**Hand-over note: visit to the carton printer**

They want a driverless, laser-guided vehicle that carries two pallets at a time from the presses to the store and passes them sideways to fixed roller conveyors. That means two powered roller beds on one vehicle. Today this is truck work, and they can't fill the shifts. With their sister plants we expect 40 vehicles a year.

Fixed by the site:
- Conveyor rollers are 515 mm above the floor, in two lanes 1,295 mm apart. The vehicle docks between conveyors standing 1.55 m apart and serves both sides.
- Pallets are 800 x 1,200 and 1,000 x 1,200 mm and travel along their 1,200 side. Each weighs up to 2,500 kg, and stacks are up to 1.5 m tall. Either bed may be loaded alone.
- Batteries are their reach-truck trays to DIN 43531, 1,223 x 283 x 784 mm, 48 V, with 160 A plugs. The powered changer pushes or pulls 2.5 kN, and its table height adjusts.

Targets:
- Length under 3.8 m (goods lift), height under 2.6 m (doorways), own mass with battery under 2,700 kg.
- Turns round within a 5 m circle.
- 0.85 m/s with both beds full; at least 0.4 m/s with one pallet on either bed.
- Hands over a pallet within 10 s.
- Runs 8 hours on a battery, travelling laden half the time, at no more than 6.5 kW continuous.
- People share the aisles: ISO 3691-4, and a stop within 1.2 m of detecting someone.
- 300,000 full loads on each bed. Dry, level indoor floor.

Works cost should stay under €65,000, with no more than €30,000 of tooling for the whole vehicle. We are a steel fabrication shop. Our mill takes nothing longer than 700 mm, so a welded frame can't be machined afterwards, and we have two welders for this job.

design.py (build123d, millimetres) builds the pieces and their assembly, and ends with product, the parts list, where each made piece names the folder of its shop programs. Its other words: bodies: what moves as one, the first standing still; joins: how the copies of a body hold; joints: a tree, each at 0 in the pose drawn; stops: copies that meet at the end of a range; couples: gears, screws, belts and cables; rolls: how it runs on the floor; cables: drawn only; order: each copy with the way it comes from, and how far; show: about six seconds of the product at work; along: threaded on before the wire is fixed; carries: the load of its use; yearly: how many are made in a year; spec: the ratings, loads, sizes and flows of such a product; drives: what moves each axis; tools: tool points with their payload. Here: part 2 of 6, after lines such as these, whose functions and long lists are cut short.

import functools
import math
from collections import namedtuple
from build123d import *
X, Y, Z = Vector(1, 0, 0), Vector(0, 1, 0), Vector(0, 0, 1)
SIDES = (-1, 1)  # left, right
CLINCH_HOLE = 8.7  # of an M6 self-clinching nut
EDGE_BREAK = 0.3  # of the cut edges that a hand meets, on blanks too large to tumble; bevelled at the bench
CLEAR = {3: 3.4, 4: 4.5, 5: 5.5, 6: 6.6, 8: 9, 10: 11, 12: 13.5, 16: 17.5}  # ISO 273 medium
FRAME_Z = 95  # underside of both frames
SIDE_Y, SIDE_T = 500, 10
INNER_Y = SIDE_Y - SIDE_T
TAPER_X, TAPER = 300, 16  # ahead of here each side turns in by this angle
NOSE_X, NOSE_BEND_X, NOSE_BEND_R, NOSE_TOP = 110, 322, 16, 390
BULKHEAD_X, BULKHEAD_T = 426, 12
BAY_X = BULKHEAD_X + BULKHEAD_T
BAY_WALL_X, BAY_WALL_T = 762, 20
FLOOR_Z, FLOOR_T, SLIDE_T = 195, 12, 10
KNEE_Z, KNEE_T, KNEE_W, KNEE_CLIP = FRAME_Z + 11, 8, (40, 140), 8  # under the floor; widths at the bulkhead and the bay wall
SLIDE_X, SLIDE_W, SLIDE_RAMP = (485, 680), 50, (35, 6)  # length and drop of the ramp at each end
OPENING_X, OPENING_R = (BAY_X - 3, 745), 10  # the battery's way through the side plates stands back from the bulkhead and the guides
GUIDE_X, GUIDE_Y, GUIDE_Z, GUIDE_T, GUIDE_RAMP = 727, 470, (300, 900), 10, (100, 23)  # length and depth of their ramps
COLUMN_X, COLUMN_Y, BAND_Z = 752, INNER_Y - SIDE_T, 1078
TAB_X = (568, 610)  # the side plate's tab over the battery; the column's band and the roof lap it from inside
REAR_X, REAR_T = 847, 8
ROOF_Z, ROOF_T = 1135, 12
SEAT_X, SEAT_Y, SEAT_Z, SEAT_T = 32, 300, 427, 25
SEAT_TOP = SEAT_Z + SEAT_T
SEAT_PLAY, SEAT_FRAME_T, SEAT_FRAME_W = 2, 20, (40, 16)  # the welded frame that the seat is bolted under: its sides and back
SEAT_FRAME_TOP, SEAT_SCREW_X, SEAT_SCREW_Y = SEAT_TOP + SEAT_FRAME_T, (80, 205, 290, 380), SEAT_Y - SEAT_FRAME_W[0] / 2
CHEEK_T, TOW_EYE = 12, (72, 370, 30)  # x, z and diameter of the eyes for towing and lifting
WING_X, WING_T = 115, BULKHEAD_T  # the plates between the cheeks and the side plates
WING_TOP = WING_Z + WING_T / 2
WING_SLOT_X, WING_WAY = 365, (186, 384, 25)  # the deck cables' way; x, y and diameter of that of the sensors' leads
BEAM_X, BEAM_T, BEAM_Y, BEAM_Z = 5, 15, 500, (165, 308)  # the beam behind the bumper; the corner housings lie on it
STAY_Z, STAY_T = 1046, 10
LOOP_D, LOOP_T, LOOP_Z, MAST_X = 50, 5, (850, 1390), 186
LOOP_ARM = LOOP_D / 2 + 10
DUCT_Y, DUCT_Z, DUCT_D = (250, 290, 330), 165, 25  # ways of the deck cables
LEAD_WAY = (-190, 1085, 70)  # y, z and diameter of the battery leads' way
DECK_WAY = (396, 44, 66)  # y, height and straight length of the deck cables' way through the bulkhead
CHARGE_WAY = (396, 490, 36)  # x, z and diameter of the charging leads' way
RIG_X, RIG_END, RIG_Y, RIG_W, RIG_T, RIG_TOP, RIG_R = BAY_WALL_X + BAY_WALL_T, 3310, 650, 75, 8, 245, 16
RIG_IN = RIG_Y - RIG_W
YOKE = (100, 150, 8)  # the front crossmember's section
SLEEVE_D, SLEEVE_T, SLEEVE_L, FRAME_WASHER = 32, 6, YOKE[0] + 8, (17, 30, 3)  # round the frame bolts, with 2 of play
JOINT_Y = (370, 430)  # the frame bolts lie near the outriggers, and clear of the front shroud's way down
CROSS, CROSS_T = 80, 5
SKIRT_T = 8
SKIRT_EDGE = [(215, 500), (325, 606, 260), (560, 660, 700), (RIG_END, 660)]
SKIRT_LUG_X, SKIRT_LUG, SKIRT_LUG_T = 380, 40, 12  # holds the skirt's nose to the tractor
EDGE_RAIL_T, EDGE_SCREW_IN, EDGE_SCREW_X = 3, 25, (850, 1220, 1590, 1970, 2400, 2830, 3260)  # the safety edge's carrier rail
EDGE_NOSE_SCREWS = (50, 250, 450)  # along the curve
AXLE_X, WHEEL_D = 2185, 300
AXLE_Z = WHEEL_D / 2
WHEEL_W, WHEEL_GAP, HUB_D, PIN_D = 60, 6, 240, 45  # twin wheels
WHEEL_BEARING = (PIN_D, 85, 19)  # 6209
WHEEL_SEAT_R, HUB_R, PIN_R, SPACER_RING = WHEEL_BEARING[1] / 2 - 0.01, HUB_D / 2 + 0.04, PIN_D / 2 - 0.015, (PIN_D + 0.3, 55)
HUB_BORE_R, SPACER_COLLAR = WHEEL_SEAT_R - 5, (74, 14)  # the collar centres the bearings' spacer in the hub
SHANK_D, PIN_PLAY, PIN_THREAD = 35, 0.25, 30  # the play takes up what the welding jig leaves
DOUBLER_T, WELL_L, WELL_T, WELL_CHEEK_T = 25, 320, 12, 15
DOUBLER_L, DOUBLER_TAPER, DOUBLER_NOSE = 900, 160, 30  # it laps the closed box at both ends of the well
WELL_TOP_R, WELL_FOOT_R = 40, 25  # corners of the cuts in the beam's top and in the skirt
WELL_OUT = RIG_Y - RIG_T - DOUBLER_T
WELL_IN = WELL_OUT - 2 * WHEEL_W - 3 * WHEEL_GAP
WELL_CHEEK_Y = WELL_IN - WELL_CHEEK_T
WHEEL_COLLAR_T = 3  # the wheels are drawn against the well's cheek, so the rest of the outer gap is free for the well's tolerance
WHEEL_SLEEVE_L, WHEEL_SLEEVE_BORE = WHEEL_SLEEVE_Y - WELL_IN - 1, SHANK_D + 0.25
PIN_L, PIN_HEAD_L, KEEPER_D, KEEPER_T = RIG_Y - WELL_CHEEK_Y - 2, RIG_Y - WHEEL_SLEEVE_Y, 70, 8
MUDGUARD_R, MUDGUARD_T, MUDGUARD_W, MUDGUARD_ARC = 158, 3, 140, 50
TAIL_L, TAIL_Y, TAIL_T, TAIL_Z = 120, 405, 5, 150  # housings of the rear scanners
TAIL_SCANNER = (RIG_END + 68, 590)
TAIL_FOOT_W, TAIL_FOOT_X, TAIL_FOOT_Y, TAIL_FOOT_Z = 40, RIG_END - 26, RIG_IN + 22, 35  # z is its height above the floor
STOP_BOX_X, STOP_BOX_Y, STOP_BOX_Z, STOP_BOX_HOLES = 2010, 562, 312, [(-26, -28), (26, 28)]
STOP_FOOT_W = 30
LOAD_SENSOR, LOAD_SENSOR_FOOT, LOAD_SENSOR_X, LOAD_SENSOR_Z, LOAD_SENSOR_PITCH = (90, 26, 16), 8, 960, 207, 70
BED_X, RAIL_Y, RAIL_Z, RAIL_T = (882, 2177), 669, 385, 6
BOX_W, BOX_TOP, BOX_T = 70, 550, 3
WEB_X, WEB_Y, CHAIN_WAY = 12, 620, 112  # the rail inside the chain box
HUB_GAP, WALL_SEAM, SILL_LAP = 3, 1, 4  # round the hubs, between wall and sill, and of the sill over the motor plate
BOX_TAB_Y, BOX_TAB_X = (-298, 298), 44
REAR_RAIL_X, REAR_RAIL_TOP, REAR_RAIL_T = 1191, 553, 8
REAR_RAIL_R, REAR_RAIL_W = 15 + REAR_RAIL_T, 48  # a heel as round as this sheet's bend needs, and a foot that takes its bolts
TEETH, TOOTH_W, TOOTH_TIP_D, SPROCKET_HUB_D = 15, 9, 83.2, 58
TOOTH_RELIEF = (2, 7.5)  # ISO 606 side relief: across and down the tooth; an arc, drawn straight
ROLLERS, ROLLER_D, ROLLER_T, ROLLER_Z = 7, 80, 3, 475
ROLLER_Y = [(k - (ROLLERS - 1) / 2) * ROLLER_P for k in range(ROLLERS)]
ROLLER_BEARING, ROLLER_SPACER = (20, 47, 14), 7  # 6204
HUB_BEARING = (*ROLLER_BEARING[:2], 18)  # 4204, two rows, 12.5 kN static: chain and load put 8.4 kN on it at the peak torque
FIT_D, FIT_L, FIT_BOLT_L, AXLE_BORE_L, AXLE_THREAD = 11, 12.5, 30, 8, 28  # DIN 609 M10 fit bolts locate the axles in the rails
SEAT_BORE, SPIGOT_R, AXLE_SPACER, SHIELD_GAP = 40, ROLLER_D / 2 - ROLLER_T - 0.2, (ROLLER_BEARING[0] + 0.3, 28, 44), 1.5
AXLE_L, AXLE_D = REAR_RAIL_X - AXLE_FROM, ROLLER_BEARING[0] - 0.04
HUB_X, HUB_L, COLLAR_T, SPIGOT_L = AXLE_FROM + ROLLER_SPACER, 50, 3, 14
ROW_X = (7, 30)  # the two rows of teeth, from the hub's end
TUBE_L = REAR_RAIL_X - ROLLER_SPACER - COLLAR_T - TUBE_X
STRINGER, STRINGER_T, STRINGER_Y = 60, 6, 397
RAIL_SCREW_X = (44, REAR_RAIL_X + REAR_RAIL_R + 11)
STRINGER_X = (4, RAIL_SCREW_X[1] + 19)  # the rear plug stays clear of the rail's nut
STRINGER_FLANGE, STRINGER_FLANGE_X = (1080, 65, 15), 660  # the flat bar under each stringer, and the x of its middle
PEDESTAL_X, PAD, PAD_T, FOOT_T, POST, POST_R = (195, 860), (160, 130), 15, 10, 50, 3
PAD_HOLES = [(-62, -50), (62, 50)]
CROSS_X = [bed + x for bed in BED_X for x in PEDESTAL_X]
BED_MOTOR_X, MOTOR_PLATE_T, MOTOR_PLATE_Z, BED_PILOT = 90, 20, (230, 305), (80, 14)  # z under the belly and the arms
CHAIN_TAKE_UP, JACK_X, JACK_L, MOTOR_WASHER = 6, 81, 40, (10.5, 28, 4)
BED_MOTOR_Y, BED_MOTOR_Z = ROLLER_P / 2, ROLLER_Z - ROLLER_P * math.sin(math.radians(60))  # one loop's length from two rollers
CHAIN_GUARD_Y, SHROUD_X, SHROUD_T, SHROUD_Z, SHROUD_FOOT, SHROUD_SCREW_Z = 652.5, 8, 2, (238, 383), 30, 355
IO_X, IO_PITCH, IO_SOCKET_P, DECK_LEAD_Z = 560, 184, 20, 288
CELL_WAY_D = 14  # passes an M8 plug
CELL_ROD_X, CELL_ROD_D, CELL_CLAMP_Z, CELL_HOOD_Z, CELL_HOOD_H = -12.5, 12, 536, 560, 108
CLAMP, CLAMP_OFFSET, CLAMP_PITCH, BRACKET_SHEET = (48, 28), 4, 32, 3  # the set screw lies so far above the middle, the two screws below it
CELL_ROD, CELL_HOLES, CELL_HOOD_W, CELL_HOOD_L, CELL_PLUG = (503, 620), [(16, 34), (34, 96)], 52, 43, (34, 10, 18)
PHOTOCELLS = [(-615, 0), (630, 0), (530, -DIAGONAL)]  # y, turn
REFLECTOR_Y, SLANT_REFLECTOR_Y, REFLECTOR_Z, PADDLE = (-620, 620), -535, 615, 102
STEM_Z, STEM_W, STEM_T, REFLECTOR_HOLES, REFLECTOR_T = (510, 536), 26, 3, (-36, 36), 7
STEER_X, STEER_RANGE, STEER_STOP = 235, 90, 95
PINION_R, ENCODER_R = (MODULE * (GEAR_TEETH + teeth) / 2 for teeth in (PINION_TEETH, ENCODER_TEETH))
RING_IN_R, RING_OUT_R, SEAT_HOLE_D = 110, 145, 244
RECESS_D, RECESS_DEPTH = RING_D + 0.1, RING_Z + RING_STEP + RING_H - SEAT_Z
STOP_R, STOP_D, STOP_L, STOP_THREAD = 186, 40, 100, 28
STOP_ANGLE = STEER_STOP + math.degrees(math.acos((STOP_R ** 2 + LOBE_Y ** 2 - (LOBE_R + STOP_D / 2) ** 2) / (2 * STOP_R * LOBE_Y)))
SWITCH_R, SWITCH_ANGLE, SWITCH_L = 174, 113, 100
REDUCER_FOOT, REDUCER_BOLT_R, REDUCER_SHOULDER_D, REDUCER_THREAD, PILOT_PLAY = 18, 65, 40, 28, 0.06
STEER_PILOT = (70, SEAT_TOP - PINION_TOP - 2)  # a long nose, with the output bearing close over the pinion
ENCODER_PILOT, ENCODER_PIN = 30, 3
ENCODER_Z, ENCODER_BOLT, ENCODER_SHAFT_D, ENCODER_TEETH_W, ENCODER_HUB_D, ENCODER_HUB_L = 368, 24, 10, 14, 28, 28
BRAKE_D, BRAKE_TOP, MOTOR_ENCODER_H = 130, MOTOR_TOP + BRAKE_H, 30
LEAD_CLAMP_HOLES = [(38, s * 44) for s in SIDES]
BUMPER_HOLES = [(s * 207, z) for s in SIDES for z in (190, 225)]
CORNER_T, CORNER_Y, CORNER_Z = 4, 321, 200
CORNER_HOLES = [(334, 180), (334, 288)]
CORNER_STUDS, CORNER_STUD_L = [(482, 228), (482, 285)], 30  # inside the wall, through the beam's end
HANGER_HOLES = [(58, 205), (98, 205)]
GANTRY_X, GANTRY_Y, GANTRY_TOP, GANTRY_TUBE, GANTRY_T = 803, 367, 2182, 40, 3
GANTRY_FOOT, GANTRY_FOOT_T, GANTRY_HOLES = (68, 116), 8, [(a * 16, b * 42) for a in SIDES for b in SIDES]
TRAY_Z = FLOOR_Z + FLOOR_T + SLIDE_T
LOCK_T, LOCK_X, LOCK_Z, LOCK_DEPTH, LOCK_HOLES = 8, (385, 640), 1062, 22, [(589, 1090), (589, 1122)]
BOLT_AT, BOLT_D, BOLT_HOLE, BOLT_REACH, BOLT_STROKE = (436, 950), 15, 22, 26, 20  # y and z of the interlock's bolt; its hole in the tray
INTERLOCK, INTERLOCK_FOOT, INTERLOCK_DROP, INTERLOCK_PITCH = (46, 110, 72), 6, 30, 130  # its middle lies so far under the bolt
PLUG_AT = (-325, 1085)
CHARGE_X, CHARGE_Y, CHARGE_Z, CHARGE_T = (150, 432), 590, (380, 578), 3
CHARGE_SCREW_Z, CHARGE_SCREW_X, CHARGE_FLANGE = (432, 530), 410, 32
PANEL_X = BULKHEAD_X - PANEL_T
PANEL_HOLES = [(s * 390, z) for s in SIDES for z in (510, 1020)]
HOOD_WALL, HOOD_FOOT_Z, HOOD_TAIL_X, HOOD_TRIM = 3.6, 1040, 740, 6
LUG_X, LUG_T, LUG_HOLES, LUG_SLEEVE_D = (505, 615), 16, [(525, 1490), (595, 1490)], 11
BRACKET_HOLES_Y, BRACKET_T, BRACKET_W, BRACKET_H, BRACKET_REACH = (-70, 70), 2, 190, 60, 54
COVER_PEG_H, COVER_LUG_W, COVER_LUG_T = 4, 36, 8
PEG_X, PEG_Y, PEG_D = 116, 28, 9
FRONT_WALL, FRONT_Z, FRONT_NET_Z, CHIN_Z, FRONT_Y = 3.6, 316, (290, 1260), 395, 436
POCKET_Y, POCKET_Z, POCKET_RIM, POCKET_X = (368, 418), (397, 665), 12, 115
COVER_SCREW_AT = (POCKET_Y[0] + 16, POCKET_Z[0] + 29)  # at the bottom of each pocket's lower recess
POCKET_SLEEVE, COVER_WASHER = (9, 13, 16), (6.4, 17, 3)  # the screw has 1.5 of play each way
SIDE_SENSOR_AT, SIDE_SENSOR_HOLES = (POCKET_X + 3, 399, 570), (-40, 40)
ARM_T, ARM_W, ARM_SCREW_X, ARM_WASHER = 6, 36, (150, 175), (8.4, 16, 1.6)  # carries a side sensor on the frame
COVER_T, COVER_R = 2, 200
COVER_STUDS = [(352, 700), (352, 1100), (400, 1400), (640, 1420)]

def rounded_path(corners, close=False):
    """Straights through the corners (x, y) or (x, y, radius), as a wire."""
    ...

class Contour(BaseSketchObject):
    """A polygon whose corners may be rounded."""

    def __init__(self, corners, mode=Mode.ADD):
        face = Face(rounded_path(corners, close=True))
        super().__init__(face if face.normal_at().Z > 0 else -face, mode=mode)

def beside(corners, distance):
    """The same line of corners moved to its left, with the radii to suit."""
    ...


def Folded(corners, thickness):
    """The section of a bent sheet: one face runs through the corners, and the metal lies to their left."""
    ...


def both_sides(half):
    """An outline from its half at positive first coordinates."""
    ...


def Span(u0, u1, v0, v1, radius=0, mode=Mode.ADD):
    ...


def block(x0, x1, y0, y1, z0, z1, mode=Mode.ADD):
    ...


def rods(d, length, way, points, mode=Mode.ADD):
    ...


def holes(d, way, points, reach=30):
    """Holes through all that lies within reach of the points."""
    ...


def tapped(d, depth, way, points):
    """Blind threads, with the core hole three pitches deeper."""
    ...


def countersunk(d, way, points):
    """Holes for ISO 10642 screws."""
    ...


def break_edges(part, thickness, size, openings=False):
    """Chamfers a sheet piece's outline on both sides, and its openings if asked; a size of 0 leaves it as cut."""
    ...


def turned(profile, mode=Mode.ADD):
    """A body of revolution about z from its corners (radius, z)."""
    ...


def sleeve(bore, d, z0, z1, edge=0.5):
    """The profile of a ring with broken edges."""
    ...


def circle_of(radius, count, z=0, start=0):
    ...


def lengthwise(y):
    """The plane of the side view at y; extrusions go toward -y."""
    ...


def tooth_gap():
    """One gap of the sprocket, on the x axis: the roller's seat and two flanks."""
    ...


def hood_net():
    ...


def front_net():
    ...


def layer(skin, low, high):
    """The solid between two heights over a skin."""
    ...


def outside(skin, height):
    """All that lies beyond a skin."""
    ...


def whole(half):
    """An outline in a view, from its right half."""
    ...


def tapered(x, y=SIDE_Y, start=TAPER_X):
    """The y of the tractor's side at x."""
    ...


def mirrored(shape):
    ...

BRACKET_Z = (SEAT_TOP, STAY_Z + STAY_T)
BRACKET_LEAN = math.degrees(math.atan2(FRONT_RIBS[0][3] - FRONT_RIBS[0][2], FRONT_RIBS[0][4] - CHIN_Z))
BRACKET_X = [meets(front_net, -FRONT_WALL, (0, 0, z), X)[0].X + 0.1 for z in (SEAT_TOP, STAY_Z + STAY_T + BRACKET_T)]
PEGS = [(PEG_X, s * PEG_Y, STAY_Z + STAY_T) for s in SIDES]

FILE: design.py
def make_nose_lug():
    """Bonded behind the hood's face; its pegs drop into the cover stay"""
    top, x = STAY_Z + STAY_T, PEG_X
    with BuildPart() as part:
        with BuildSketch(lengthwise(40)):
            Contour([(x + 10, top), (x + 10, 1130, 30), (70, 1162, 20), (55, 1184), (10, 1184), (10, 1136), (60, 1136, 20),
                     (x - 10, 1112, 16), (x - 10, top)])
        extrude(amount=80)
        add(outside(hood_net, -HOOD_WALL - 0.1), mode=Mode.SUBTRACT)
        rods(PEG_D - 0.6, 12, -Z, PEGS)
    return part.part


def cover_bracket(lean):
    """Bonded inside the front cover. Each drops over two pegs, the lower on the drive seat and the upper on the stay"""
    with BuildPart() as part:
        with BuildSketch(lengthwise(BRACKET_W / 2)):
            Folded([(BRACKET_H * math.tan(math.radians(lean)), BRACKET_H), (0, 0, 2 * BRACKET_T), (BRACKET_REACH + 10, 0)], BRACKET_T)
        extrude(amount=BRACKET_W)
        holes(CLEAR[6], Z, [(BRACKET_REACH, y, 0) for y in BRACKET_HOLES_Y])
    return part.part


def make_lower_bracket():
    return cover_bracket(BRACKET_LEAN)


def make_upper_bracket():
    return cover_bracket(-BRACKET_LEAN)


@functools.cache
def make_right_pocket():
    """Frames the side clearance sensor, which stands free in it on an arm of the frame."""
    (y0, y1), (z0, z1) = POCKET_Y, POCKET_Z
    with BuildPart() as part:
        with BuildSketch(Plane.YZ):
            Span(y0 - POCKET_RIM, y1 + POCKET_RIM, z0 - POCKET_RIM, z1 + POCKET_RIM, 4)
        extrude(amount=POCKET_X)
        add(layer(front_net, 0.1, 2), mode=Mode.INTERSECT)
        with BuildSketch(Plane.YZ, mode=Mode.PRIVATE) as well:
            Span(y0 + 1, y1 - 1, z0 + 1, z1 - 1, 8)
        add(extrude(well.sketch, POCKET_X, mode=Mode.PRIVATE) - outside(front_net, 1))
        with BuildSketch(Plane.YZ):
            Contour([(y0 + 4, z0 + 14), (y0 + 28, z0 + 14), (y0 + 28, z0 + 88), (y1 - 4, z0 + 96), (y1 - 4, z1 - 14), (y0 + 4, z1 - 14),
                     (y0 + 4, z1 - 32), (y0 + 15, z1 - 32), (y0 + 15, z0 + 116), (y0 + 4, z0 + 108)])
        extrude(amount=POCKET_X - 4, mode=Mode.SUBTRACT)
        block(0, POCKET_X, y0 + 15, y1 - 4, z0 + 108, z1 - 32, Mode.SUBTRACT)
        block(POCKET_X - POCKET_SLEEVE[2], POCKET_X, y0 + 4, y0 + 28, z0 + 14, z0 + 44)  # the boss of the cover's screw
        holes(POCKET_SLEEVE[1] + 0.4, X, [(POCKET_X, *COVER_SCREW_AT)], POCKET_SLEEVE[2])
    return part.part


def make_left_pocket():
    return mirrored(make_right_pocket())


@functools.cache
def make_right_sensor_arm():
    """Stands on the seat's frame; its slot aims the side sensor"""
    (x, y, z), low, w, foot = SIDE_SENSOR_AT, SEAT_FRAME_TOP, ARM_W / 2, SEAT_SCREW_Y
    with BuildPart() as part:
        with BuildSketch(lengthwise(y + w)):
            Folded([(x, z + 54), (x, low, 2 * ARM_T), (ARM_SCREW_X[1] + 14, low)], ARM_T)
        extrude(amount=y - foot + ARM_W)
        with BuildSketch(Plane.YZ):
            Contour([(foot - w, low), (foot + w, low), (foot + w, low + 24, 6), (y + w, z - 56, 6), (y + w, z + 54, 6), (y - w, z + 54, 6),
                     (y - w, z - 10, 20), (foot - w, z - 36, 20)])
        extrude(amount=BULKHEAD_X, mode=Mode.INTERSECT)
        holes(CLEAR[8], Z, [(ARM_SCREW_X[0], foot, low)])
        with BuildSketch(Plane.XY.offset(low)), Locations((ARM_SCREW_X[1], foot)):
            SlotCenterToCenter(3, CLEAR[8], rotation=90)
        extrude(amount=ARM_T, mode=Mode.SUBTRACT)
        holes(CLEAR[4], X, [(x, y, z + up) for up in SIDE_SENSOR_HOLES])
        holes(18, X, [SIDE_SENSOR_AT])
    return part.part


def make_left_sensor_arm():
    return mirrored(make_right_sensor_arm())


# the right cover's inside, ahead of its bend
NOSE_PLANE = Plane((TAPER_X, SIDE_Y, 0), x_dir=X.rotate(Axis.Z, TAPER), z_dir=(-Y).rotate(Axis.Z, TAPER))
CHARGE_NUT_U = -(TAPER_X - CHARGE_X[0]) / math.cos(math.radians(TAPER)) - CHARGE_FLANGE + 12


def side_cover(charging, edge):
    with BuildPart() as part:
        with BuildSketch(Plane.XY.offset(FRONT_Z)):
            Folded([(70, tapered(70)), (TAPER_X, SIDE_Y, COVER_R), (710, SIDE_Y)], COVER_T)
        extrude(amount=1250)
        with BuildSketch(lengthwise(SIDE_Y + 20)):
            Contour([(60, FRONT_Z), (368, FRONT_Z), (368, 1175), (377, 1219), (240, 1172), (240, 1194), (606, 1324), (690, 1448, 3),
                     (590, 1523, 150), (TAPER_X, 1495), (60, 1481)])
        extrude(amount=120, mode=Mode.INTERSECT)
        with BuildSketch(NOSE_PLANE):
            Contour([(-260, FRONT_Z - 10), (-219, FRONT_Z - 10), (-195, 1484, 62), (-120, 1489), (-120, 1540), (-260, 1540)])
            Span(-67, -57, 1170, 1198, 1.5)
        extrude(amount=10, both=True, mode=Mode.SUBTRACT)
        holes(6, Y, [(x, SIDE_Y, z) for x, z in COVER_STUDS])
        if charging:
            holes(CLINCH_HOLE, NOSE_PLANE.z_dir, [NOSE_PLANE.from_local_coords((CHARGE_NUT_U, z)) for z in CHARGE_SCREW_Z])
        break_edges(part, COVER_T, edge)
    return part.part


def make_right_side_cover(edge=EDGE_BREAK):
    return side_cover(False, edge)


def make_left_side_cover(edge=EDGE_BREAK):
    return mirrored(side_cover(True, edge))


# ======== Tractor frame ========

JOINT_BOLTS = [(RIG_X + SLEEVE_L, s * y, z) for s in SIDES for y in JOINT_Y for z in (FRAME_Z + 34, RIG_TOP - 34)]
PANEL_SCREWS = [(PANEL_X, y, z) for y, z in PANEL_HOLES]
PLUG_SCREWS = [(BAY_X, PLUG_AT[0] + 50, PLUG_AT[1] + s * 14) for s in SIDES]
INTERLOCK_SCREWS = [(BULKHEAD_X, BOLT_AT[0], BOLT_AT[1] - INTERLOCK_DROP + s * INTERLOCK_PITCH / 2) for s in SIDES]
SLIDE_SCREWS = [(x, y, TRAY_Z) for x in SLIDE_X for y in (-400, 400)]
GANTRY_SCREWS = [(GANTRY_X + x, s * GANTRY_Y + y, ROOF_Z + GANTRY_FOOT_T) for s in SIDES for x, y in GANTRY_HOLES]
COVER_PEGS = [(x + BRACKET_REACH, y, z) for x, z in zip(BRACKET_X, BRACKET_Z) for y in BRACKET_HOLES_Y]
DRIVE_AT = Vector(STEER_X, 0, 0)
PINION_AT, ENCODER_AT = DRIVE_AT - Y * PINION_R, DRIVE_AT + Y * ENCODER_R
SEAT_SCREWS, ARM_SCREWS = ([(x, s * SEAT_SCREW_Y, SEAT_FRAME_TOP) for s in SIDES for x in row] for row in (SEAT_SCREW_X, ARM_SCREW_X))
REDUCER_BOLTS = circle_of(REDUCER_BOLT_R, 4, start=45)
RING_SCREWS = [DRIVE_AT + p for p in circle_of(RING_OUT_R, 6, SEAT_TOP)]
STOP_PINS, SWITCHES = ([DRIVE_AT + Vector(0, r, SEAT_TOP).rotate(Axis.Z, s * angle) for s in SIDES]
                       for r, angle in ((STOP_R, STOP_ANGLE), (SWITCH_R, SWITCH_ANGLE)))
REDUCER_SCREWS = [PINION_AT + Z * SEAT_TOP + p for p in REDUCER_BOLTS]
ENCODER_SCREWS = [ENCODER_AT + Vector(s * ENCODER_BOLT, ENCODER_BOLT, SEAT_TOP) for s in SIDES]


def side_plate(charging, edge):
    with BuildPart() as part:
        with BuildSketch(Plane.XY.offset(FRAME_Z)):
            Folded([(NOSE_X - 20, tapered(NOSE_X - 20, INNER_Y, NOSE_BEND_X)), (NOSE_BEND_X, INNER_Y, NOSE_BEND_R), (RIG_X, INNER_Y)], SIDE_T)
        extrude(amount=1450)
        with BuildSketch(lengthwise(SIDE_Y + 10)):
            Contour([(0, FRAME_Z), (RIG_X, FRAME_Z), (RIG_X, 400), (OPENING_X[1], 400),
                     *((x, FLOOR_Z + FLOOR_T, OPENING_R) for x in OPENING_X[::-1]), (OPENING_X[0], 1003, 6), (374, 1003, 6), (374, 1153, 6),
                     (445, 1156, 6), (445, 1196, 10), (TAB_X[0], 1196, 6), (TAB_X[0], 1074), (TAB_X[1], 1074), (TAB_X[1], 1152, 4),
                     (706, 1152), (706, 1428), (588, 1512, 140), (335, 1488), (335, NOSE_TOP, 8), (0, NOSE_TOP)])
            Contour([(430, 1234), (610, 1299), (610, 1320), (430, 1255)], Mode.SUBTRACT)
        extrude(amount=120, mode=Mode.INTERSECT)
        with BuildSketch(NOSE_PLANE):
            Contour([(-260, FRAME_Z - 5), (-85, FRAME_Z - 5), (NOSE_X - TAPER_X, BEAM_Z[0]), (NOSE_X - TAPER_X, NOSE_TOP + 5),
                     (-260, NOSE_TOP + 5)])
        extrude(amount=30, both=True, mode=Mode.SUBTRACT)
        break_edges(part, SIDE_T, edge, openings=True)
        holes(CLEAR[6], Y, [(x, SIDE_Y, z) for x, z in COVER_STUDS])
        holes(6, Y, [(x, SIDE_Y, z) for x, z in LUG_HOLES])
        if charging:
            holes(8, Y, [(x, SIDE_Y, z) for x, z in LOCK_HOLES])
            holes(6, Y, [(CHARGE_SCREW_X, SIDE_Y, z) for z in CHARGE_SCREW_Z])
            holes(CHARGE_WAY[2], Y, [(CHARGE_WAY[0], SIDE_Y, CHARGE_WAY[1])])
    return part.part


def make_right_side_plate(edge=EDGE_BREAK):
    return side_plate(False, edge)


def make_left_side_plate(edge=EDGE_BREAK):
    return mirrored(side_plate(True, edge))


def make_bulkhead(edge=EDGE_BREAK):
    """Between the drive bay and the battery"""
    with BuildPart() as part:
        with BuildSketch(Plane.YZ.offset(BULKHEAD_X)):
            Contour(both_sides([(INNER_Y, FRAME_Z), (INNER_Y, 1000), (INNER_Y - 40, 1000, 8), (INNER_Y - 40, ROOF_Z, 15)]))
            with Locations(LEAD_WAY[:2]):
                Circle(LEAD_WAY[2] / 2, mode=Mode.SUBTRACT)
            with Locations((DECK_WAY[0], DUCT_Z)):
                SlotCenterToCenter(DECK_WAY[2], DECK_WAY[1], mode=Mode.SUBTRACT)
        extrude(amount=BULKHEAD_T)
        holes(8, X, PANEL_SCREWS)
        holes(6, X, PLUG_SCREWS + INTERLOCK_SCREWS)
        holes(CLEAR[16], X, [(BULKHEAD_X, *BOLT_AT)])
        break_edges(part, BULKHEAD_T, edge)
    return part.part


def make_battery_floor():
    with BuildPart() as part:
        with BuildSketch(Plane.XY.offset(FLOOR_Z)):
            Span(BAY_X, BAY_WALL_X, -INNER_Y, INNER_Y)
        extrude(amount=FLOOR_T)
        holes(6, Z, SLIDE_SCREWS)
    return part.part


def make_knee(edge=EDGE_BREAK):
    """Leads the lower frame bolts' pull from the bay wall into a side plate. Its corners clear their welds"""
    (front, back), clip = (INNER_Y - w for w in KNEE_W), KNEE_CLIP
    with BuildPart() as part:
        with BuildSketch():
            Contour([(BAY_X, front), (BAY_WALL_X - 20, back, 40), (BAY_WALL_X, back), (BAY_WALL_X, INNER_Y - clip),
                     (BAY_WALL_X - clip, INNER_Y), (BAY_X + clip, INNER_Y), (BAY_X, INNER_Y - clip)])
        extrude(amount=KNEE_T / 2, both=True)
        break_edges(part, KNEE_T, edge)
    return part.part


def make_slide():
    """The battery slides on two of these; a powered changer of 2.5 kN pulls it by the tray's eye"""
    length, drop = SLIDE_RAMP
    with BuildPart() as part:
        with BuildSketch():
            RectangleRounded(SLIDE_W, 2 * INNER_Y, 8)
        extrude(amount=-SLIDE_T)
        with BuildSketch(Plane.YZ):
            for s in SIDES:
                Contour([(s * (INNER_Y - length), 0), (s * INNER_Y, -drop), (s * INNER_Y, 0)])
        extrude(amount=SLIDE_W, both=True, mode=Mode.SUBTRACT)
        countersunk(6, -Z, [(0, y, 0) for _, y, _ in SLIDE_SCREWS[:2]])
    return part.part


def make_tray_guide():
    """The tray runs between the bulkhead and two of these, with 3 of play a side; the ramp turns a skewed tray in"""
    length, depth = GUIDE_RAMP
    with BuildPart() as part:
        with BuildSketch():
            Contour(whole([(BAY_WALL_X, GUIDE_Y), (GUIDE_X + depth, GUIDE_Y, 3), (GUIDE_X, GUIDE_Y - length, 200)]))
        extrude(amount=GUIDE_T / 2, both=True)
    return part.part


def make_bay_wall(edge=EDGE_BREAK):
    """Behind the battery; the outrigger frame is bolted to it."""
    with BuildPart() as part:
        with BuildSketch(Plane.YZ.offset(BAY_WALL_X)):
            Contour(both_sides([(INNER_Y, FRAME_Z), (INNER_Y, RIG_TOP), (COLUMN_Y, RIG_TOP), (COLUMN_Y, ROOF_Z - ROOF_T)]))
            with Locations((DUCT_Y[1], DUCT_Z)):
                SlotOverall(130, 44, mode=Mode.SUBTRACT)
        extrude(amount=BAY_WALL_T)
        break_edges(part, BAY_WALL_T, edge, openings=True)
        holes(16, X, [(RIG_X, y, z) for _, y, z in JOINT_BOLTS])
    return part.part


def make_column(edge=EDGE_BREAK):
    with BuildPart() as part:
        with BuildSketch(Plane.XZ):
            Contour([(COLUMN_X, RIG_TOP), (REAR_X, RIG_TOP), (REAR_X, ROOF_Z - ROOF_T), (TAB_X[0] + 6, ROOF_Z - ROOF_T),
                     (TAB_X[0] + 6, BAND_Z), (TAB_X[1], BAND_Z), (COLUMN_X, BAND_Z - 10, 6)])
        extrude(amount=SIDE_T / 2, both=True)
        break_edges(part, SIDE_T, edge)
    return part.part


def make_rear_wall(edge=EDGE_BREAK):
    with BuildPart() as part:
        with BuildSketch(Plane.YZ.offset(REAR_X)):
            Contour(both_sides([(COLUMN_Y, RIG_TOP), (COLUMN_Y, ROOF_Z + 36, 14), (COLUMN_Y - 40, ROOF_Z + 36, 30),
                                (COLUMN_Y - 90, ROOF_Z + 6, 60)]))
        extrude(amount=-REAR_T)
        break_edges(part, REAR_T, edge)
    return part.part


def make_roof(edge=EDGE_BREAK):
    with BuildPart() as part:
        with BuildSketch(Plane.XY.offset(ROOF_Z)):
            Span(TAB_X[0] + 6, REAR_X - REAR_T, -INNER_Y, INNER_Y)
        extrude(amount=-ROOF_T)
        holes(8, Z, GANTRY_SCREWS)
        break_edges(part, ROOF_T, edge)
    return part.part


def make_drive_seat():
    """Carries the slewing ring in a pilot recess, the steering reducer, its encoder, switches and stops. It is machined by itself,
    and the wheel's load presses it against its frame"""
    with BuildPart() as part:
        with BuildSketch(Plane.XY.offset(SEAT_Z)):
            Span(SEAT_X, BULKHEAD_X - 2 * SEAT_PLAY, SEAT_PLAY - SEAT_Y, SEAT_Y - SEAT_PLAY, 6)
        extrude(amount=SEAT_T)
        rods(RECESS_D, RECESS_DEPTH, Z, [DRIVE_AT + Z * SEAT_Z], Mode.SUBTRACT)
        holes(SEAT_HOLE_D, Z, [DRIVE_AT + Z * SEAT_Z])
        holes(STEER_PILOT[0], Z, [PINION_AT + Z * SEAT_Z])
        holes(ENCODER_PILOT, Z, [ENCODER_AT + Z * SEAT_Z])
        holes(CLEAR[10], Z, RING_SCREWS)
        holes(CLEAR[16], Z, STOP_PINS)
        holes(12, Z, SWITCHES)
        holes(8, Z, REDUCER_SCREWS)
        holes(12, Z, SEAT_SCREWS, 50)
        tapped(5, 12, -Z, ENCODER_SCREWS)
        holes(6, Z, COVER_PEGS[:2])
    return part.part


def make_seat_frame():
    """Welded to the cheeks and the bulkhead; shims under it take up what welding leaves"""
    side, back = SEAT_Y - SEAT_FRAME_W[0], BULKHEAD_X - SEAT_FRAME_W[1]
    with BuildPart() as part:
        with BuildSketch(Plane.XY.offset(SEAT_TOP)):
            Contour(whole([(back, side, 80), (SEAT_X + 10, side, 6), (SEAT_X + 10, SEAT_Y), (BULKHEAD_X, SEAT_Y)]))
        extrude(amount=SEAT_FRAME_T)
        holes(CLEAR[12], Z, SEAT_SCREWS)
        holes(8, Z, ARM_SCREWS)
    return part.part


def make_cheek(edge=EDGE_BREAK):
    with BuildPart() as part:
        with BuildSketch(Plane.XZ):
            Contour([(BEAM_X + BEAM_T, BEAM_Z[0]), (BULKHEAD_X, BEAM_Z[0]), (BULKHEAD_X, SEAT_FRAME_TOP + 10),
                     (SEAT_X, SEAT_FRAME_TOP + 10), (SEAT_X, BEAM_Z[1], 8), (BEAM_X + BEAM_T, BEAM_Z[1])])
        extrude(amount=CHEEK_T / 2, both=True)
        holes(10, Y, [(x, 0, z) for x, z in HANGER_HOLES])
        holes(TOW_EYE[2], Y, [(TOW_EYE[0], 0, TOW_EYE[1])])
        break_edges(part, CHEEK_T, edge)
    return part.part


def make_wing():
    """Ties a cheek to the side plate, so that the drive unit's moment doesn't bend the bulkhead"""
    cheek = SEAT_Y + CHEEK_T
    with BuildPart() as part:
        with BuildSketch():
            Contour([(WING_X, cheek), (BULKHEAD_X, cheek), (BULKHEAD_X, INNER_Y), (NOSE_BEND_X, INNER_Y, NOSE_BEND_R),
                     (WING_X, tapered(WING_X, INNER_Y, NOSE_BEND_X))])
            with Locations((WING_SLOT_X, DECK_WAY[0])):
                SlotCenterToCenter(DECK_WAY[2], DECK_WAY[1], rotation=90, mode=Mode.SUBTRACT)
        extrude(amount=WING_T / 2, both=True)
        holes(WING_WAY[2], Z, [WING_WAY[:2]])
    return part.part


def make_cover_lug():
    """Stands on a wing, behind a sensor pocket, and takes one of the front cover's two screws"""
    w, top = COVER_LUG_W / 2, COVER_SCREW_AT[1] + COVER_LUG_W / 2
    with BuildPart() as part:
        with BuildSketch(Plane.YZ.offset(POCKET_X)):
            Contour(both_sides([(w, WING_TOP), (w, top, 10)]))
        extrude(amount=COVER_LUG_T)
        holes(6, X, [(POCKET_X, 0, COVER_SCREW_AT[1])])
    return part.part

def make_front_beam():
    with BuildPart() as part:
        with BuildSketch(Plane.YZ.offset(BEAM_X)):
            Contour(both_sides([(400, BEAM_Z[0], 20), (460, CORNER_Z + 5, 20), (BEAM_Y, CORNER_Z + 5, 6), (BEAM_Y, BEAM_Z[1], 6)]))
        extrude(amount=BEAM_T)
        holes(10, X, [(BEAM_X, y, z) for y, z in BUMPER_HOLES])
        holes(6, X, [(BEAM_X, s * y, z) for s in SIDES for y, z in CORNER_HOLES])
        holes(CLEAR[8], X, [(BEAM_X, s * y, z) for s in SIDES for y, z in CORNER_STUDS])
    return part.part


def make_cover_stay():
    """A flat frame that carries the hood's nose and backs the side covers; its tongue guides the drive unit's leads"""
    tongue = LOOP_D / 2 + 20
    inner = [(STEER_X + tongue, tongue, tongue - 1), (130, tongue, 20), (130, 280, 60), (180, 385, 40), (320, 416, 40), (BULKHEAD_X, 416)]
    outer = [(BULKHEAD_X, 450), (400, 450, 10), (372, INNER_Y), (270, INNER_Y), (116, tapered(116) - 1.5, 20), (64, 290, 60)]
    with BuildPart() as part:
        with BuildSketch(Plane.XY.offset(STAY_Z)):
            Contour(whole(inner + outer))
        extrude(amount=STAY_T)
        holes(LOOP_D, Z, [DRIVE_AT + Z * STAY_Z])
        holes(6, Z, COVER_PEGS[2:])
        holes(PEG_D, Z, PEGS)
    return part.part


def make_loop_mast():
    """Holds the upper grommet of the drive unit's leads"""
    with BuildPart() as part:
        with BuildSketch(Plane.XZ):
            Folded([(STEER_X + LOOP_ARM, LOOP_Z[1]), (MAST_X, LOOP_Z[1], 2 * LOOP_T), (MAST_X, STAY_Z + STAY_T)], LOOP_T)
        extrude(amount=LOOP_ARM, both=True)
        holes(LOOP_D, Z, [DRIVE_AT + Z * LOOP_Z[1]])
    return part.part


def make_lead_clamp():
    """Stands on the brake and holds the lower grommet, so that steering doesn't work on the terminals"""
    (x, y), back = LEAD_CLAMP_HOLES[1], BRAKE_D / 2
    with BuildPart() as part:
        with BuildSketch(Plane.XZ):
            Folded([(x - 8, BRAKE_TOP), (back, BRAKE_TOP, 2 * LOOP_T), (back, LOOP_Z[0], 2 * LOOP_T), (-LOOP_ARM, LOOP_Z[0])], LOOP_T)
        extrude(amount=y + 9, both=True)
        with BuildSketch(Plane.YZ):
            Contour(both_sides([(y + 9, BRAKE_TOP), (y + 9, BRAKE_TOP + 30), (LOOP_ARM, BRAKE_TOP + 60), (LOOP_ARM, LOOP_Z[0])]))
        extrude(amount=BRAKE_D, both=True, mode=Mode.INTERSECT)
        holes(CLEAR[5], Z, [(*hole, BRAKE_TOP) for hole in LEAD_CLAMP_HOLES])
        holes(LOOP_D, Z, [Z * LOOP_Z[0]])
    return part.part


def make_skirt_lug():
    with BuildPart() as part:
        with BuildSketch():
            RectangleRounded(SKIRT_LUG, SKIRT_LUG, 2)
        extrude(amount=SKIRT_LUG_T)
        holes(10, Z, [(0, 0, 0)])
    return part.part


# ======== Outrigger frame ========

WELL_X = (AXLE_X - WELL_L / 2, AXLE_X + WELL_L / 2)
WEB_H = RIG_TOP - RIG_T - FRAME_Z
LOAD_SENSOR_HOLES = [(s * LOAD_SENSOR_PITCH / 2, 0) for s in SIDES]
EDGE_LINE = rounded_path(beside(SKIRT_EDGE, -EDGE_SCREW_IN))
EDGE_SCREWS = [*((p.X, p.Y) for p in (EDGE_LINE.position_at(run / EDGE_LINE.length) for run in EDGE_NOSE_SCREWS)),
               *((x, SKIRT_EDGE[-1][1] - EDGE_SCREW_IN) for x in EDGE_SCREW_X)]


@functools.cache
def make_right_outrigger(edge=EDGE_BREAK):
    """Outer wall and top of the box beam."""
    with BuildPart() as part:
        with BuildSketch(Plane.YZ.offset(RIG_X)):
            Folded([(RIG_Y, FRAME_Z), (RIG_Y, RIG_TOP, RIG_R + RIG_T), (RIG_IN, RIG_TOP)], RIG_T)
        extrude(amount=RIG_END - RIG_X)
        with BuildSketch(Plane.XY.offset(RIG_TOP)):
            Span(*WELL_X, WELL_IN, WELL_OUT, WELL_TOP_R)
        extrude(amount=-RIG_T, mode=Mode.SUBTRACT)
        holes(PIN_D + 1, Y, [(AXLE_X, RIG_Y, AXLE_Z)])
        break_edges(part, RIG_T, edge, openings=True)
    return part.part


def make_left_outrigger(edge=EDGE_BREAK):
    return mirrored(make_right_outrigger(edge))


def inner_web(length):
    with BuildPart() as part:
        with BuildSketch(Plane.XZ):
            Span(0, length, 0, WEB_H)
        extrude(amount=RIG_T / 2, both=True)
    return part.part


def make_front_web():
    with BuildPart() as part:
        add(inner_web(WELL_X[0] - WELL_T - RIG_X))
        holes(6, Y, [(LOAD_SENSOR_X + x - RIG_X, 0, LOAD_SENSOR_Z - FRAME_Z) for x, _ in LOAD_SENSOR_HOLES])
    return part.part


def make_rear_web():
    return inner_web(RIG_END - WELL_X[1] - WELL_T)


def make_end_cap():
    with BuildPart() as part:
        with BuildSketch(Plane.YZ):
            Contour([(0, 0), (0, WEB_H, RIG_R + 0.5), (2 * RIG_T - RIG_W, WEB_H), (2 * RIG_T - RIG_W, 0)])
        extrude(amount=RIG_T / 2, both=True)
    return part.part


def make_well_plate():
    """Runs across the well's end, from the doubler to the cheek."""
    with BuildPart() as part:
        with BuildSketch(Plane.YZ):
            Span(WELL_IN - WELL_OUT, 0, 0, WEB_H)
        extrude(amount=WELL_T / 2, both=True)
    return part.part


def make_doubler():
    """Carries the beam's moment past the wheels. Its ends taper to the beam's neutral axis, where their welds see little stress"""
    end, low, top, middle = DOUBLER_L / 2, FRAME_Z - AXLE_Z, RIG_TOP - RIG_T - RIG_R - 1 - AXLE_Z, (FRAME_Z - SKIRT_T + RIG_TOP) / 2 - AXLE_Z
    with BuildPart() as part:
        with BuildSketch(Plane.XZ):
            Contour(both_sides([(end - DOUBLER_TAPER, low, 100), (end, middle - DOUBLER_NOSE / 2, 12), (end, middle + DOUBLER_NOSE / 2, 12),
                                (end - DOUBLER_TAPER, top, 100)]))
        extrude(amount=DOUBLER_T / 2, both=True)
        holes(PIN_D + PIN_PLAY, Y, [(0, 0, 0)])
    return part.part


def make_well_cheek(edge=EDGE_BREAK):
    with BuildPart() as part:
        with BuildSketch(Plane.XZ):
            Circle(MUDGUARD_R)
            split(bisect_by=Plane.XZ.offset(-20), keep=Keep.BOTTOM)
            Span(-WELL_L / 2 - WELL_T - 8, CROSS_X[2] + CROSS / 2 + 8 - AXLE_X, FRAME_Z - AXLE_Z, RIG_TOP - AXLE_Z)
        extrude(amount=WELL_CHEEK_T / 2, both=True)
        holes(SHANK_D + PIN_PLAY, Y, [(0, 0, 0)])
        break_edges(part, WELL_CHEEK_T, edge)
    return part.part


def make_mudguard():
    with BuildPart() as part:
        with BuildSketch(Plane.XZ):
            Circle(MUDGUARD_R + MUDGUARD_T)
            Circle(MUDGUARD_R, mode=Mode.SUBTRACT)
            Contour([(0, 0), *((s * 400 * math.tan(math.radians(MUDGUARD_ARC)), 400) for s in SIDES)], Mode.INTERSECT)
        extrude(amount=MUDGUARD_W / 2, both=True)
    return part.part


def make_skirt(edge=EDGE_BREAK):
    """Closes the box beam from below, and sweeps in to the tractor's side."""
    x0, ear, inner = SKIRT_EDGE[0][0], SKIRT_LUG / 2, INNER_Y - SKIRT_LUG
    with BuildPart() as part:
        with BuildSketch():
            Contour([(x0, tapered(x0) - 12), *SKIRT_EDGE, (RIG_END, RIG_IN - 8), (WELL_X[1], RIG_IN - 8),
                     (WELL_X[1], WELL_OUT, WELL_FOOT_R), (WELL_X[0], WELL_OUT, WELL_FOOT_R), (WELL_X[0], RIG_IN - 8),
                     (RIG_X + YOKE[0], RIG_IN - 8, 6), (RIG_X + YOKE[0], INNER_Y), (SKIRT_LUG_X + ear, INNER_Y, 6),
                     (SKIRT_LUG_X + ear, inner, 6),
                     (SKIRT_LUG_X - ear, inner, 6), (SKIRT_LUG_X - ear, INNER_Y, 6), (NOSE_BEND_X, INNER_Y)])
        extrude(amount=SKIRT_T / 2, both=True)
        holes(CLEAR[10], Z, [(SKIRT_LUG_X, inner + ear, 0)])
        holes(5, Z, EDGE_SCREWS)
        break_edges(part, SKIRT_T, edge)
    return part.part


def box_tube(plane, width, height, wall, length):
    with BuildSketch(plane, mode=Mode.PRIVATE) as section:
        RectangleRounded(width, height, 2 * wall)
        RectangleRounded(width - 2 * wall, height - 2 * wall, wall, mode=Mode.SUBTRACT)
    extrude(section.sketch, length / 2, both=True)


def make_front_crossmember():
    middle = (FRAME_Z + RIG_TOP) / 2
    with BuildPart() as part:
        box_tube(Plane.XZ, *YOKE, 2 * RIG_IN)
        holes(SLEEVE_D, X, [(0, y, z - middle) for _, y, z in JOINT_BOLTS], 60)
        holes(DUCT_D, X, [(0, y, DUCT_Z - middle) for y in DUCT_Y], 60)
    return part.part


def make_bolt_sleeve():
    """Keeps a frame bolt from crushing the crossmember"""
    with BuildPart() as part:
        with BuildSketch():
            Circle(SLEEVE_D / 2)
            Circle(SLEEVE_D / 2 - SLEEVE_T, mode=Mode.SUBTRACT)
        extrude(amount=-SLEEVE_L)
    return part.part


def crossmember(length):
    with BuildPart() as part:
        box_tube(Plane.XZ, CROSS, CROSS, CROSS_T, length)
        holes(DUCT_D, X, [(0, y, 0) for y in DUCT_Y], 60)
    return part.part


def make_crossmember():
    return crossmember(2 * RIG_IN)


def make_axle_crossmember():
    return crossmember(2 * WELL_CHEEK_Y)


def pedestal_plate(thickness, hole):
    with BuildPart() as part:
        with BuildSketch():
            RectangleRounded(*PAD, 5)
        extrude(amount=thickness)
        holes(hole, Z, PAD_HOLES)
    return part.part


def make_pad():
    return pedestal_plate(PAD_T, 12)


TAIL_SCREWS = [(TAIL_SCANNER[0] - 22, TAIL_SCANNER[1] + s * 30) for s in SIDES]


def make_tail_wall():
    with BuildPart() as part:
        with BuildSketch():
            Folded([(0, TAIL_Y), (0, RIG_Y - 5, 2 * TAIL_T), (40, RIG_Y - 5)][::-1], TAIL_T)
        extrude(amount=(RIG_TOP - TAIL_T - TAIL_Z) / 2, both=True)
    return part.part


def make_tail_top():
    with BuildPart() as part:
        with BuildSketch():
            Contour([(RIG_END, TAIL_Y), (RIG_END + TAIL_L, TAIL_Y, 55), (RIG_END + TAIL_L + 6, RIG_Y - 3, 55), (RIG_END, RIG_Y - 3)])
            with Locations((RIG_END + 70, TAIL_Y + 62)):
                Circle(14, mode=Mode.SUBTRACT)
        extrude(amount=TAIL_T / 2, both=True)
        holes(CLEAR[5], Z, TAIL_SCREWS)
    return part.part


def make_tail_foot():
    """Catches the vehicle if it tips back without its battery. Its bevels lead it over a lift's sill"""
    w, h = TAIL_FOOT_W / 2, FRAME_Z - SKIRT_T - TAIL_FOOT_Z
    with BuildPart() as part:
        with BuildSketch(Plane.XZ):
            Contour(both_sides([(w, 0), (w, 10 - h), (w - 10, -h)]))
        extrude(amount=w, both=True)
    return part.part


def make_stop_bracket():
    foot = RIG_TOP - STOP_BOX_Z
    with BuildPart() as part:
        with BuildSketch(Plane.YZ):
            Folded([(-BRACKET_SHEET, 44), (-BRACKET_SHEET, foot, 2 * BRACKET_SHEET), (58, foot)], BRACKET_SHEET)
        extrude(amount=40, both=True)
        with BuildSketch(Plane.XZ):
            Contour(both_sides([(STOP_FOOT_W / 2, foot), (STOP_FOOT_W / 2, foot + 18, 4), (40, -40, 4), (40, 44, 4)]))
        extrude(amount=60, both=True, mode=Mode.INTERSECT)
        holes(CLEAR[4], Y, [(x, 0, z) for x, z in STOP_BOX_HOLES])
        holes(13.5, Y, [(0, 0, 0)])
    return part.part


def make_wheel_hub():
    """Carries two 6209 bearings, and a press-on tyre on its knurled rim"""
    a, r, w, deep = WHEEL_SEAT_R, HUB_R, WHEEL_W / 2, WHEEL_BEARING[2]
    half = [(HUB_BORE_R, w - deep), (a, w - deep), (a, w - 1), (a + 1, w), (r - 1, w), (r, w - 2)]
    with BuildPart() as part:
        turned([*half, *((x, -z) for x, z in half[::-1])])
    return part.part


def make_wheel_pin():
    """Its shoulder clamps the wheels' inner rings against the well's cheek; a longer screw in its thread drives it out"""
    r, shank = PIN_R, PIN_R - (PIN_D - SHANK_D) / 2
    with BuildPart() as part:
        turned([(0, 0), (r - 1, 0), (r, -1), (r, 2 - PIN_HEAD_L), (r - 1, -PIN_HEAD_L), (shank, -PIN_HEAD_L), (shank, 8 - PIN_L),
                (shank - 2.5, -PIN_L), (0, -PIN_L)])
        tapped(16, PIN_THREAD, Z, [(0, 0, -PIN_L)])
    return part.part


def make_wheel_sleeve():
    """Twin wheels and their spacers are threaded on it at the bench, and go into the well as one"""
    a, r, collar, length = WHEEL_SLEEVE_BORE / 2, PIN_R, SPACER_RING[1] / 2, WHEEL_SLEEVE_L
    with BuildPart() as part:
        turned([(a + 1, 0), (collar, 0), (collar, -WHEEL_COLLAR_T), (r, -WHEEL_COLLAR_T), (r, 2 - length), (r - 1, -length), (a, -length),
                (a, -1)])
    return part.part


def make_wheel_spacer():
    with BuildPart() as part:
        turned(sleeve(*SPACER_RING, -WHEEL_GAP / 2, WHEEL_GAP / 2))
    return part.part


def make_bearing_spacer():
    (a, b), w, (r, collar) = (d / 2 for d in SPACER_RING), WHEEL_W / 2 - WHEEL_BEARING[2], (d / 2 for d in SPACER_COLLAR)
    half = [(a, w - 1), (a + 1, w), (b, w), (b, collar), (r, collar)]
    with BuildPart() as part:
        turned([*half, *((x, -z) for x, z in half[::-1])])
    return part.part


def make_keeper():
    with BuildPart() as part:
        with BuildSketch():
            Circle(KEEPER_D / 2)
        extrude(amount=KEEPER_T)
        holes(CLEAR[16], Z, [(0, 0, 0)])
    return part.part


# ======== Roller beds ========

IO_SCREWS = [(IO_X + s * IO_PITCH / 2, STRINGER_Y - STRINGER / 2, RAIL_Z - STRINGER / 2) for s in SIDES]
SHROUD_SCREWS = [(BED_MOTOR_X - MOTOR_PLATE_T - SHROUD_T, BED_MOTOR_Y + s * (CHAIN_WAY + SHROUD_FOOT - 11), SHROUD_SCREW_Z) for s in SIDES]
CLAMP_SCREWS = [(BOX_T, y + s * CLAMP_PITCH / 2, CELL_CLAMP_Z - CLAMP_OFFSET) for y, _ in PHOTOCELLS for s in SIDES]
STEM_SCREWS = [(REAR_RAIL_X + REAR_RAIL_T, y, z) for y in (*REFLECTOR_Y, SLANT_REFLECTOR_Y) for z in STEM_Z]
BED_MOTOR_AT = Vector(BED_MOTOR_X, BED_MOTOR_Y, BED_MOTOR_Z)
BED_MOTOR_SCREWS = [BED_MOTOR_AT + Vector(-MOTOR_PLATE_T, p.X, p.Y) for p in REDUCER_BOLTS]
JACK_AT = Vector(JACK_X, BED_MOTOR_Y, RAIL_Z - 2 * STRINGER_T)
CELL_SEATS = [Pos(CELL_ROD_X, y, CELL_HOOD_Z) * Rot(Z=turn) for y, turn in PHOTOCELLS]
CELL_PLUGS = [(seat * Pos(CELL_PLUG)).position for seat in CELL_SEATS]


def make_drive_rail(edge=EDGE_BREAK):
    """Stands inside the chain box"""
    top, back = BOX_TOP - BOX_T, BOX_W - BOX_T
    with BuildPart() as part:
        with BuildSketch(Plane.XZ):
            Folded([(back - 4, top), (WEB_X, top, 2 * RAIL_T), (WEB_X, RAIL_Z, 2 * RAIL_T), (back, RAIL_Z)], RAIL_T)
        extrude(amount=WEB_Y, both=True)
        with BuildSketch(Plane.YZ, mode=Mode.PRIVATE) as relief:
            Span(-WEB_Y, WEB_Y, top - 2 * RAIL_T - 4, top)
            for y in BOX_TAB_Y:
                Span(y - 30, y + 30, RAIL_Z, top, mode=Mode.SUBTRACT)
            Span(BED_MOTOR_Y - CHAIN_WAY, BED_MOTOR_Y + CHAIN_WAY, RAIL_Z, RAIL_Z + 2 * RAIL_T + 4)
        extrude(relief.sketch, BOX_W, mode=Mode.SUBTRACT)
        with BuildSketch(Plane.XY.offset(RAIL_Z)):
            Contour([(WEB_X + 2 * RAIL_T + 4, -WEB_Y), (back, -WEB_Y), (back, -RAIL_Y), (BOX_T + 1, -RAIL_Y), (BOX_T + 1, -WEB_Y - 8),
                     (WEB_X + 2 * RAIL_T + 4, -WEB_Y - 8)])
            mirror(about=Plane.XZ)
        extrude(amount=RAIL_T)
        holes(FIT_D, X, [(WEB_X, y, ROLLER_Z) for y in ROLLER_Y])
        holes(CLEAR[12], Z, [(RAIL_SCREW_X[0], s * STRINGER_Y, RAIL_Z) for s in SIDES])
        holes(6, Z, [(BOX_TAB_X, y, top) for y in BOX_TAB_Y])
        break_edges(part, RAIL_T, edge)
    return part.part


def make_rear_rail(edge=EDGE_BREAK):
    """Stronger than the drive rail, as its foot points outward: the load opens its bend over each stringer."""
    with BuildPart() as part:
        with BuildSketch(Plane.XZ):
            Folded([(REAR_RAIL_X, REAR_RAIL_TOP), (REAR_RAIL_X, RAIL_Z, REAR_RAIL_R), (REAR_RAIL_X + REAR_RAIL_W, RAIL_Z)], REAR_RAIL_T)
        extrude(amount=RAIL_Y, both=True)
        holes(FIT_D, X, [(REAR_RAIL_X, y, ROLLER_Z) for y in ROLLER_Y])
        holes(CLEAR[12], Z, [(RAIL_SCREW_X[1], s * STRINGER_Y, RAIL_Z) for s in SIDES])
        holes(6, X, STEM_SCREWS)
        break_edges(part, REAR_RAIL_T, edge)
    return part.part


def make_chain_cover(edge=EDGE_BREAK):
    """Front and top of the chain box."""
    with BuildPart() as part:
        with BuildSketch(Plane.XZ):
            Folded([(BOX_W - BOX_T, BOX_TOP), (0, BOX_TOP, 2 * BOX_T), (0, RAIL_Z)], BOX_T)
        extrude(amount=RAIL_Y, both=True)
        holes(CLEAR[6], Z, [(BOX_TAB_X, y, BOX_TOP) for y in BOX_TAB_Y])
        holes(CLEAR[5], X, CLAMP_SCREWS)
        holes(CELL_WAY_D, Z, [(p.X, p.Y, BOX_TOP) for p in CELL_PLUGS], 10)
        break_edges(part, BOX_T, edge)
    return part.part


def chain_box_back(low, top):
    """A strip of the chain box's back, notched for the rollers' hubs."""
    Span(-RAIL_Y, RAIL_Y, low, top)
    with Locations(*((y, ROLLER_Z) for y in ROLLER_Y)):
        Circle(SPROCKET_HUB_D / 2 + HUB_GAP, mode=Mode.SUBTRACT)


def make_chain_wall(edge=EDGE_BREAK):
    """The upper half of the chain box's back; it lifts off with the cover."""
    with BuildPart() as part:
        with BuildSketch(Plane.YZ.offset(BOX_W)):
            chain_box_back(ROLLER_Z + WALL_SEAM / 2, BOX_TOP)
        extrude(amount=-BOX_T)
        holes(7, X, [(BOX_W, y, z) for _, y, z in CLAMP_SCREWS])  # for the key
        break_edges(part, BOX_T, edge)
    return part.part


def make_chain_sill(edge=EDGE_BREAK):
    """The lower half stays on the rail. It closes the box under the hubs, and its tongue the gap over the motor plate"""
    tongue = CHAIN_WAY - 2 * SHROUD_T
    with BuildPart() as part:
        with BuildSketch(Plane.YZ.offset(BOX_W)):
            chain_box_back(RAIL_Z, ROLLER_Z - WALL_SEAM / 2)
            Span(BED_MOTOR_Y - tongue, BED_MOTOR_Y + tongue, JACK_AT.Z - SILL_LAP, RAIL_Z)
        extrude(amount=-BOX_T)
        break_edges(part, BOX_T, edge)
    return part.part


def make_chain_guard():
    """Keeps fingers from the end sprockets"""
    with BuildPart() as part:
        with BuildSketch(Plane.XZ):
            low, top, back = RAIL_Z + RAIL_T + 1, BOX_TOP - BOX_T, BOX_W - BOX_T - 1
            Contour([(BOX_T, low), (back, low), (back, top), (BOX_T, top, BOX_T + 0.5)])
        extrude(amount=BOX_T / 2, both=True)
    return part.part


def make_sprocket_shroud():
    """Hangs on the motor plate, round the motor's sprocket. Its two screws are undone from behind, and it drops out"""
    (low, top), t, back, w = SHROUD_Z, SHROUD_T, BED_MOTOR_X - MOTOR_PLATE_T, CHAIN_WAY
    with BuildPart() as part:
        with BuildSketch(Plane.XY.offset(low + 3 * t)), Locations((0, BED_MOTOR_Y)):
            half = [(back, w + SHROUD_FOOT), (back, w, 2 * t), (SHROUD_X + t, w, t)]
            Folded([*half, *((x, -y, *r) for x, y, *r in half[::-1])][::-1], t)
        extrude(amount=top - low - 3 * t)
        block(back - 3 * t, back, -RAIL_Y, RAIL_Y, low, SHROUD_SCREW_Z - 20, Mode.SUBTRACT)
        with BuildSketch(lengthwise(BED_MOTOR_Y)):
            Folded([(SHROUD_X, low + 3 * t), (SHROUD_X, low, 2 * t), (back - 3 * t, low)], t)
        extrude(amount=w - 2 * t, both=True)
        holes(CLINCH_HOLE, X, SHROUD_SCREWS, 10)
    return part.part


def stringer(with_box):
    with BuildPart() as part:
        box_tube(Plane.YZ.offset(sum(STRINGER_X) / 2), STRINGER, STRINGER, STRINGER_T, STRINGER_X[1] - STRINGER_X[0])
        holes(CLEAR[12], Z, [(x, 0, STRINGER / 2) for x in RAIL_SCREW_X], 10)
        if with_box:
            holes(5, Y, [(x, -STRINGER / 2, 0) for x, _, _ in IO_SCREWS], 10)
    return part.part


def make_left_stringer():
    return stringer(False)


def make_right_stringer():
    return stringer(True)


def make_stringer_flange():
    """Leads the posts' load into the stringer's side walls, and stiffens its overhang to the rear rail"""
    length, width, thickness = STRINGER_FLANGE
    with BuildPart() as part:
        with BuildSketch(Plane.YZ):
            Rectangle(width, thickness)
        extrude(amount=length / 2, both=True)
    return part.part


POST_L = RAIL_Z - STRINGER - STRINGER_FLANGE[2] - RIG_TOP - PAD_T - FOOT_T


def make_post():
    """Solid square bar"""
    with BuildPart() as part:
        with BuildSketch():
            RectangleRounded(POST, POST, POST_R)
        extrude(amount=POST_L / 2, both=True)
    return part.part


def make_foot():
    return pedestal_plate(FOOT_T, CLEAR[12])


def make_motor_plate():
    """Lies between and under the stringers. A jack screw pushes the reducer's pilot down its slot, to tension both drive chains;
    the reducer's screws lie between the chains' runs, where a socket reaches them"""
    y, under, high, (deep, low) = STRINGER_Y - STRINGER / 2, RAIL_Z - STRINGER, JACK_AT.Z, MOTOR_PLATE_Z
    end = [(y, high), (y, under, 2 * STRINGER_T), (STRINGER_Y, under), (STRINGER_Y, low, 6)]
    belly = [(BED_MOTOR_Y + s * CHAIN_WAY, z, 20) for s in SIDES for z in (low, deep)[::-s]]
    with BuildPart() as part:
        with BuildSketch(Plane.YZ.offset(BED_MOTOR_X)):
            Contour([*((-c[0], *c[1:]) for c in end), *belly, *end[::-1]])
            with Locations((BED_MOTOR_Y, BED_MOTOR_Z)):
                SlotCenterToCenter(CHAIN_TAKE_UP, BED_PILOT[0] + 0.5, rotation=90, mode=Mode.SUBTRACT)
        extrude(amount=-MOTOR_PLATE_T)
        holes(CLEAR[10] + CHAIN_TAKE_UP, X, BED_MOTOR_SCREWS)
        holes(CLEAR[6], X, SHROUD_SCREWS)
        rods(8, high - BED_MOTOR_Z, -Z, [JACK_AT], Mode.SUBTRACT)
    return part.part


def make_roller_tube():
    with BuildPart() as part:
        with BuildSketch():
            Circle(ROLLER_D / 2)
            Circle(ROLLER_D / 2 - ROLLER_T, mode=Mode.SUBTRACT)
        extrude(amount=TUBE_L)
    return part.part


def make_roller_axle():
    with BuildPart() as part:
        rods(AXLE_D, AXLE_L, Z, [(0, 0, 0)])
        for way, end in ((Z, (0, 0, 0)), (-Z, (0, 0, AXLE_L))):
            tapped(10, AXLE_THREAD, way, [end])
            rods(FIT_D, AXLE_BORE_L, way, [end], Mode.SUBTRACT)
    return part.part


def bearing_seat(bearing):
    """From the bottom of a bearing's seat out to its mouth at z = 0."""
    r, deep = (bearing[1] - 0.02) / 2, bearing[2]
    return [(SEAT_BORE / 2, deep), (r, deep), (r, 0.6), (r + 0.6, 0)]


def spigot(z):
    """Collar and spigot that are welded into the roller's tube."""
    r = SPIGOT_R
    return [(ROLLER_D / 2, z + COLLAR_T), (r, z + COLLAR_T), (r, z + COLLAR_T + SPIGOT_L - 1), (r - 1, z + COLLAR_T + SPIGOT_L),
            (SEAT_BORE / 2, z + COLLAR_T + SPIGOT_L)]


def tooth_row(z):
    tip, hub, w, (across, down) = TOOTH_TIP_D / 2, SPROCKET_HUB_D / 2, TOOTH_W / 2, TOOTH_RELIEF
    return [(hub, z - w), (tip - down, z - w), (tip, z - w + across), (tip, z + w - across), (tip - down, z + w), (hub, z + w)]


def cut_teeth(z0, z1):
    with BuildSketch(Plane.XY.offset(z0), mode=Mode.PRIVATE) as gaps:
        with PolarLocations(0, TEETH):
            Contour(tooth_gap())
    extrude(gaps.sketch, z1 - z0, mode=Mode.SUBTRACT)


def make_sprocket_hub():
    """Two rows of 15 teeth for 10B-1 chain and a bearing seat"""
    hub = SPROCKET_HUB_D / 2
    with BuildPart() as part:
        turned([*bearing_seat(HUB_BEARING), (hub, 0), *tooth_row(ROW_X[0]), *tooth_row(ROW_X[1]), (hub, HUB_L), (ROLLER_D / 2, HUB_L),
                *spigot(HUB_L)])
        cut_teeth(0, HUB_L - 5)
    return part.part


def make_bearing_housing():
    with BuildPart() as part:
        turned([*bearing_seat(ROLLER_BEARING), (ROLLER_D / 2 - 0.5, 0), (ROLLER_D / 2, 0.5), *spigot(0)])
    return part.part
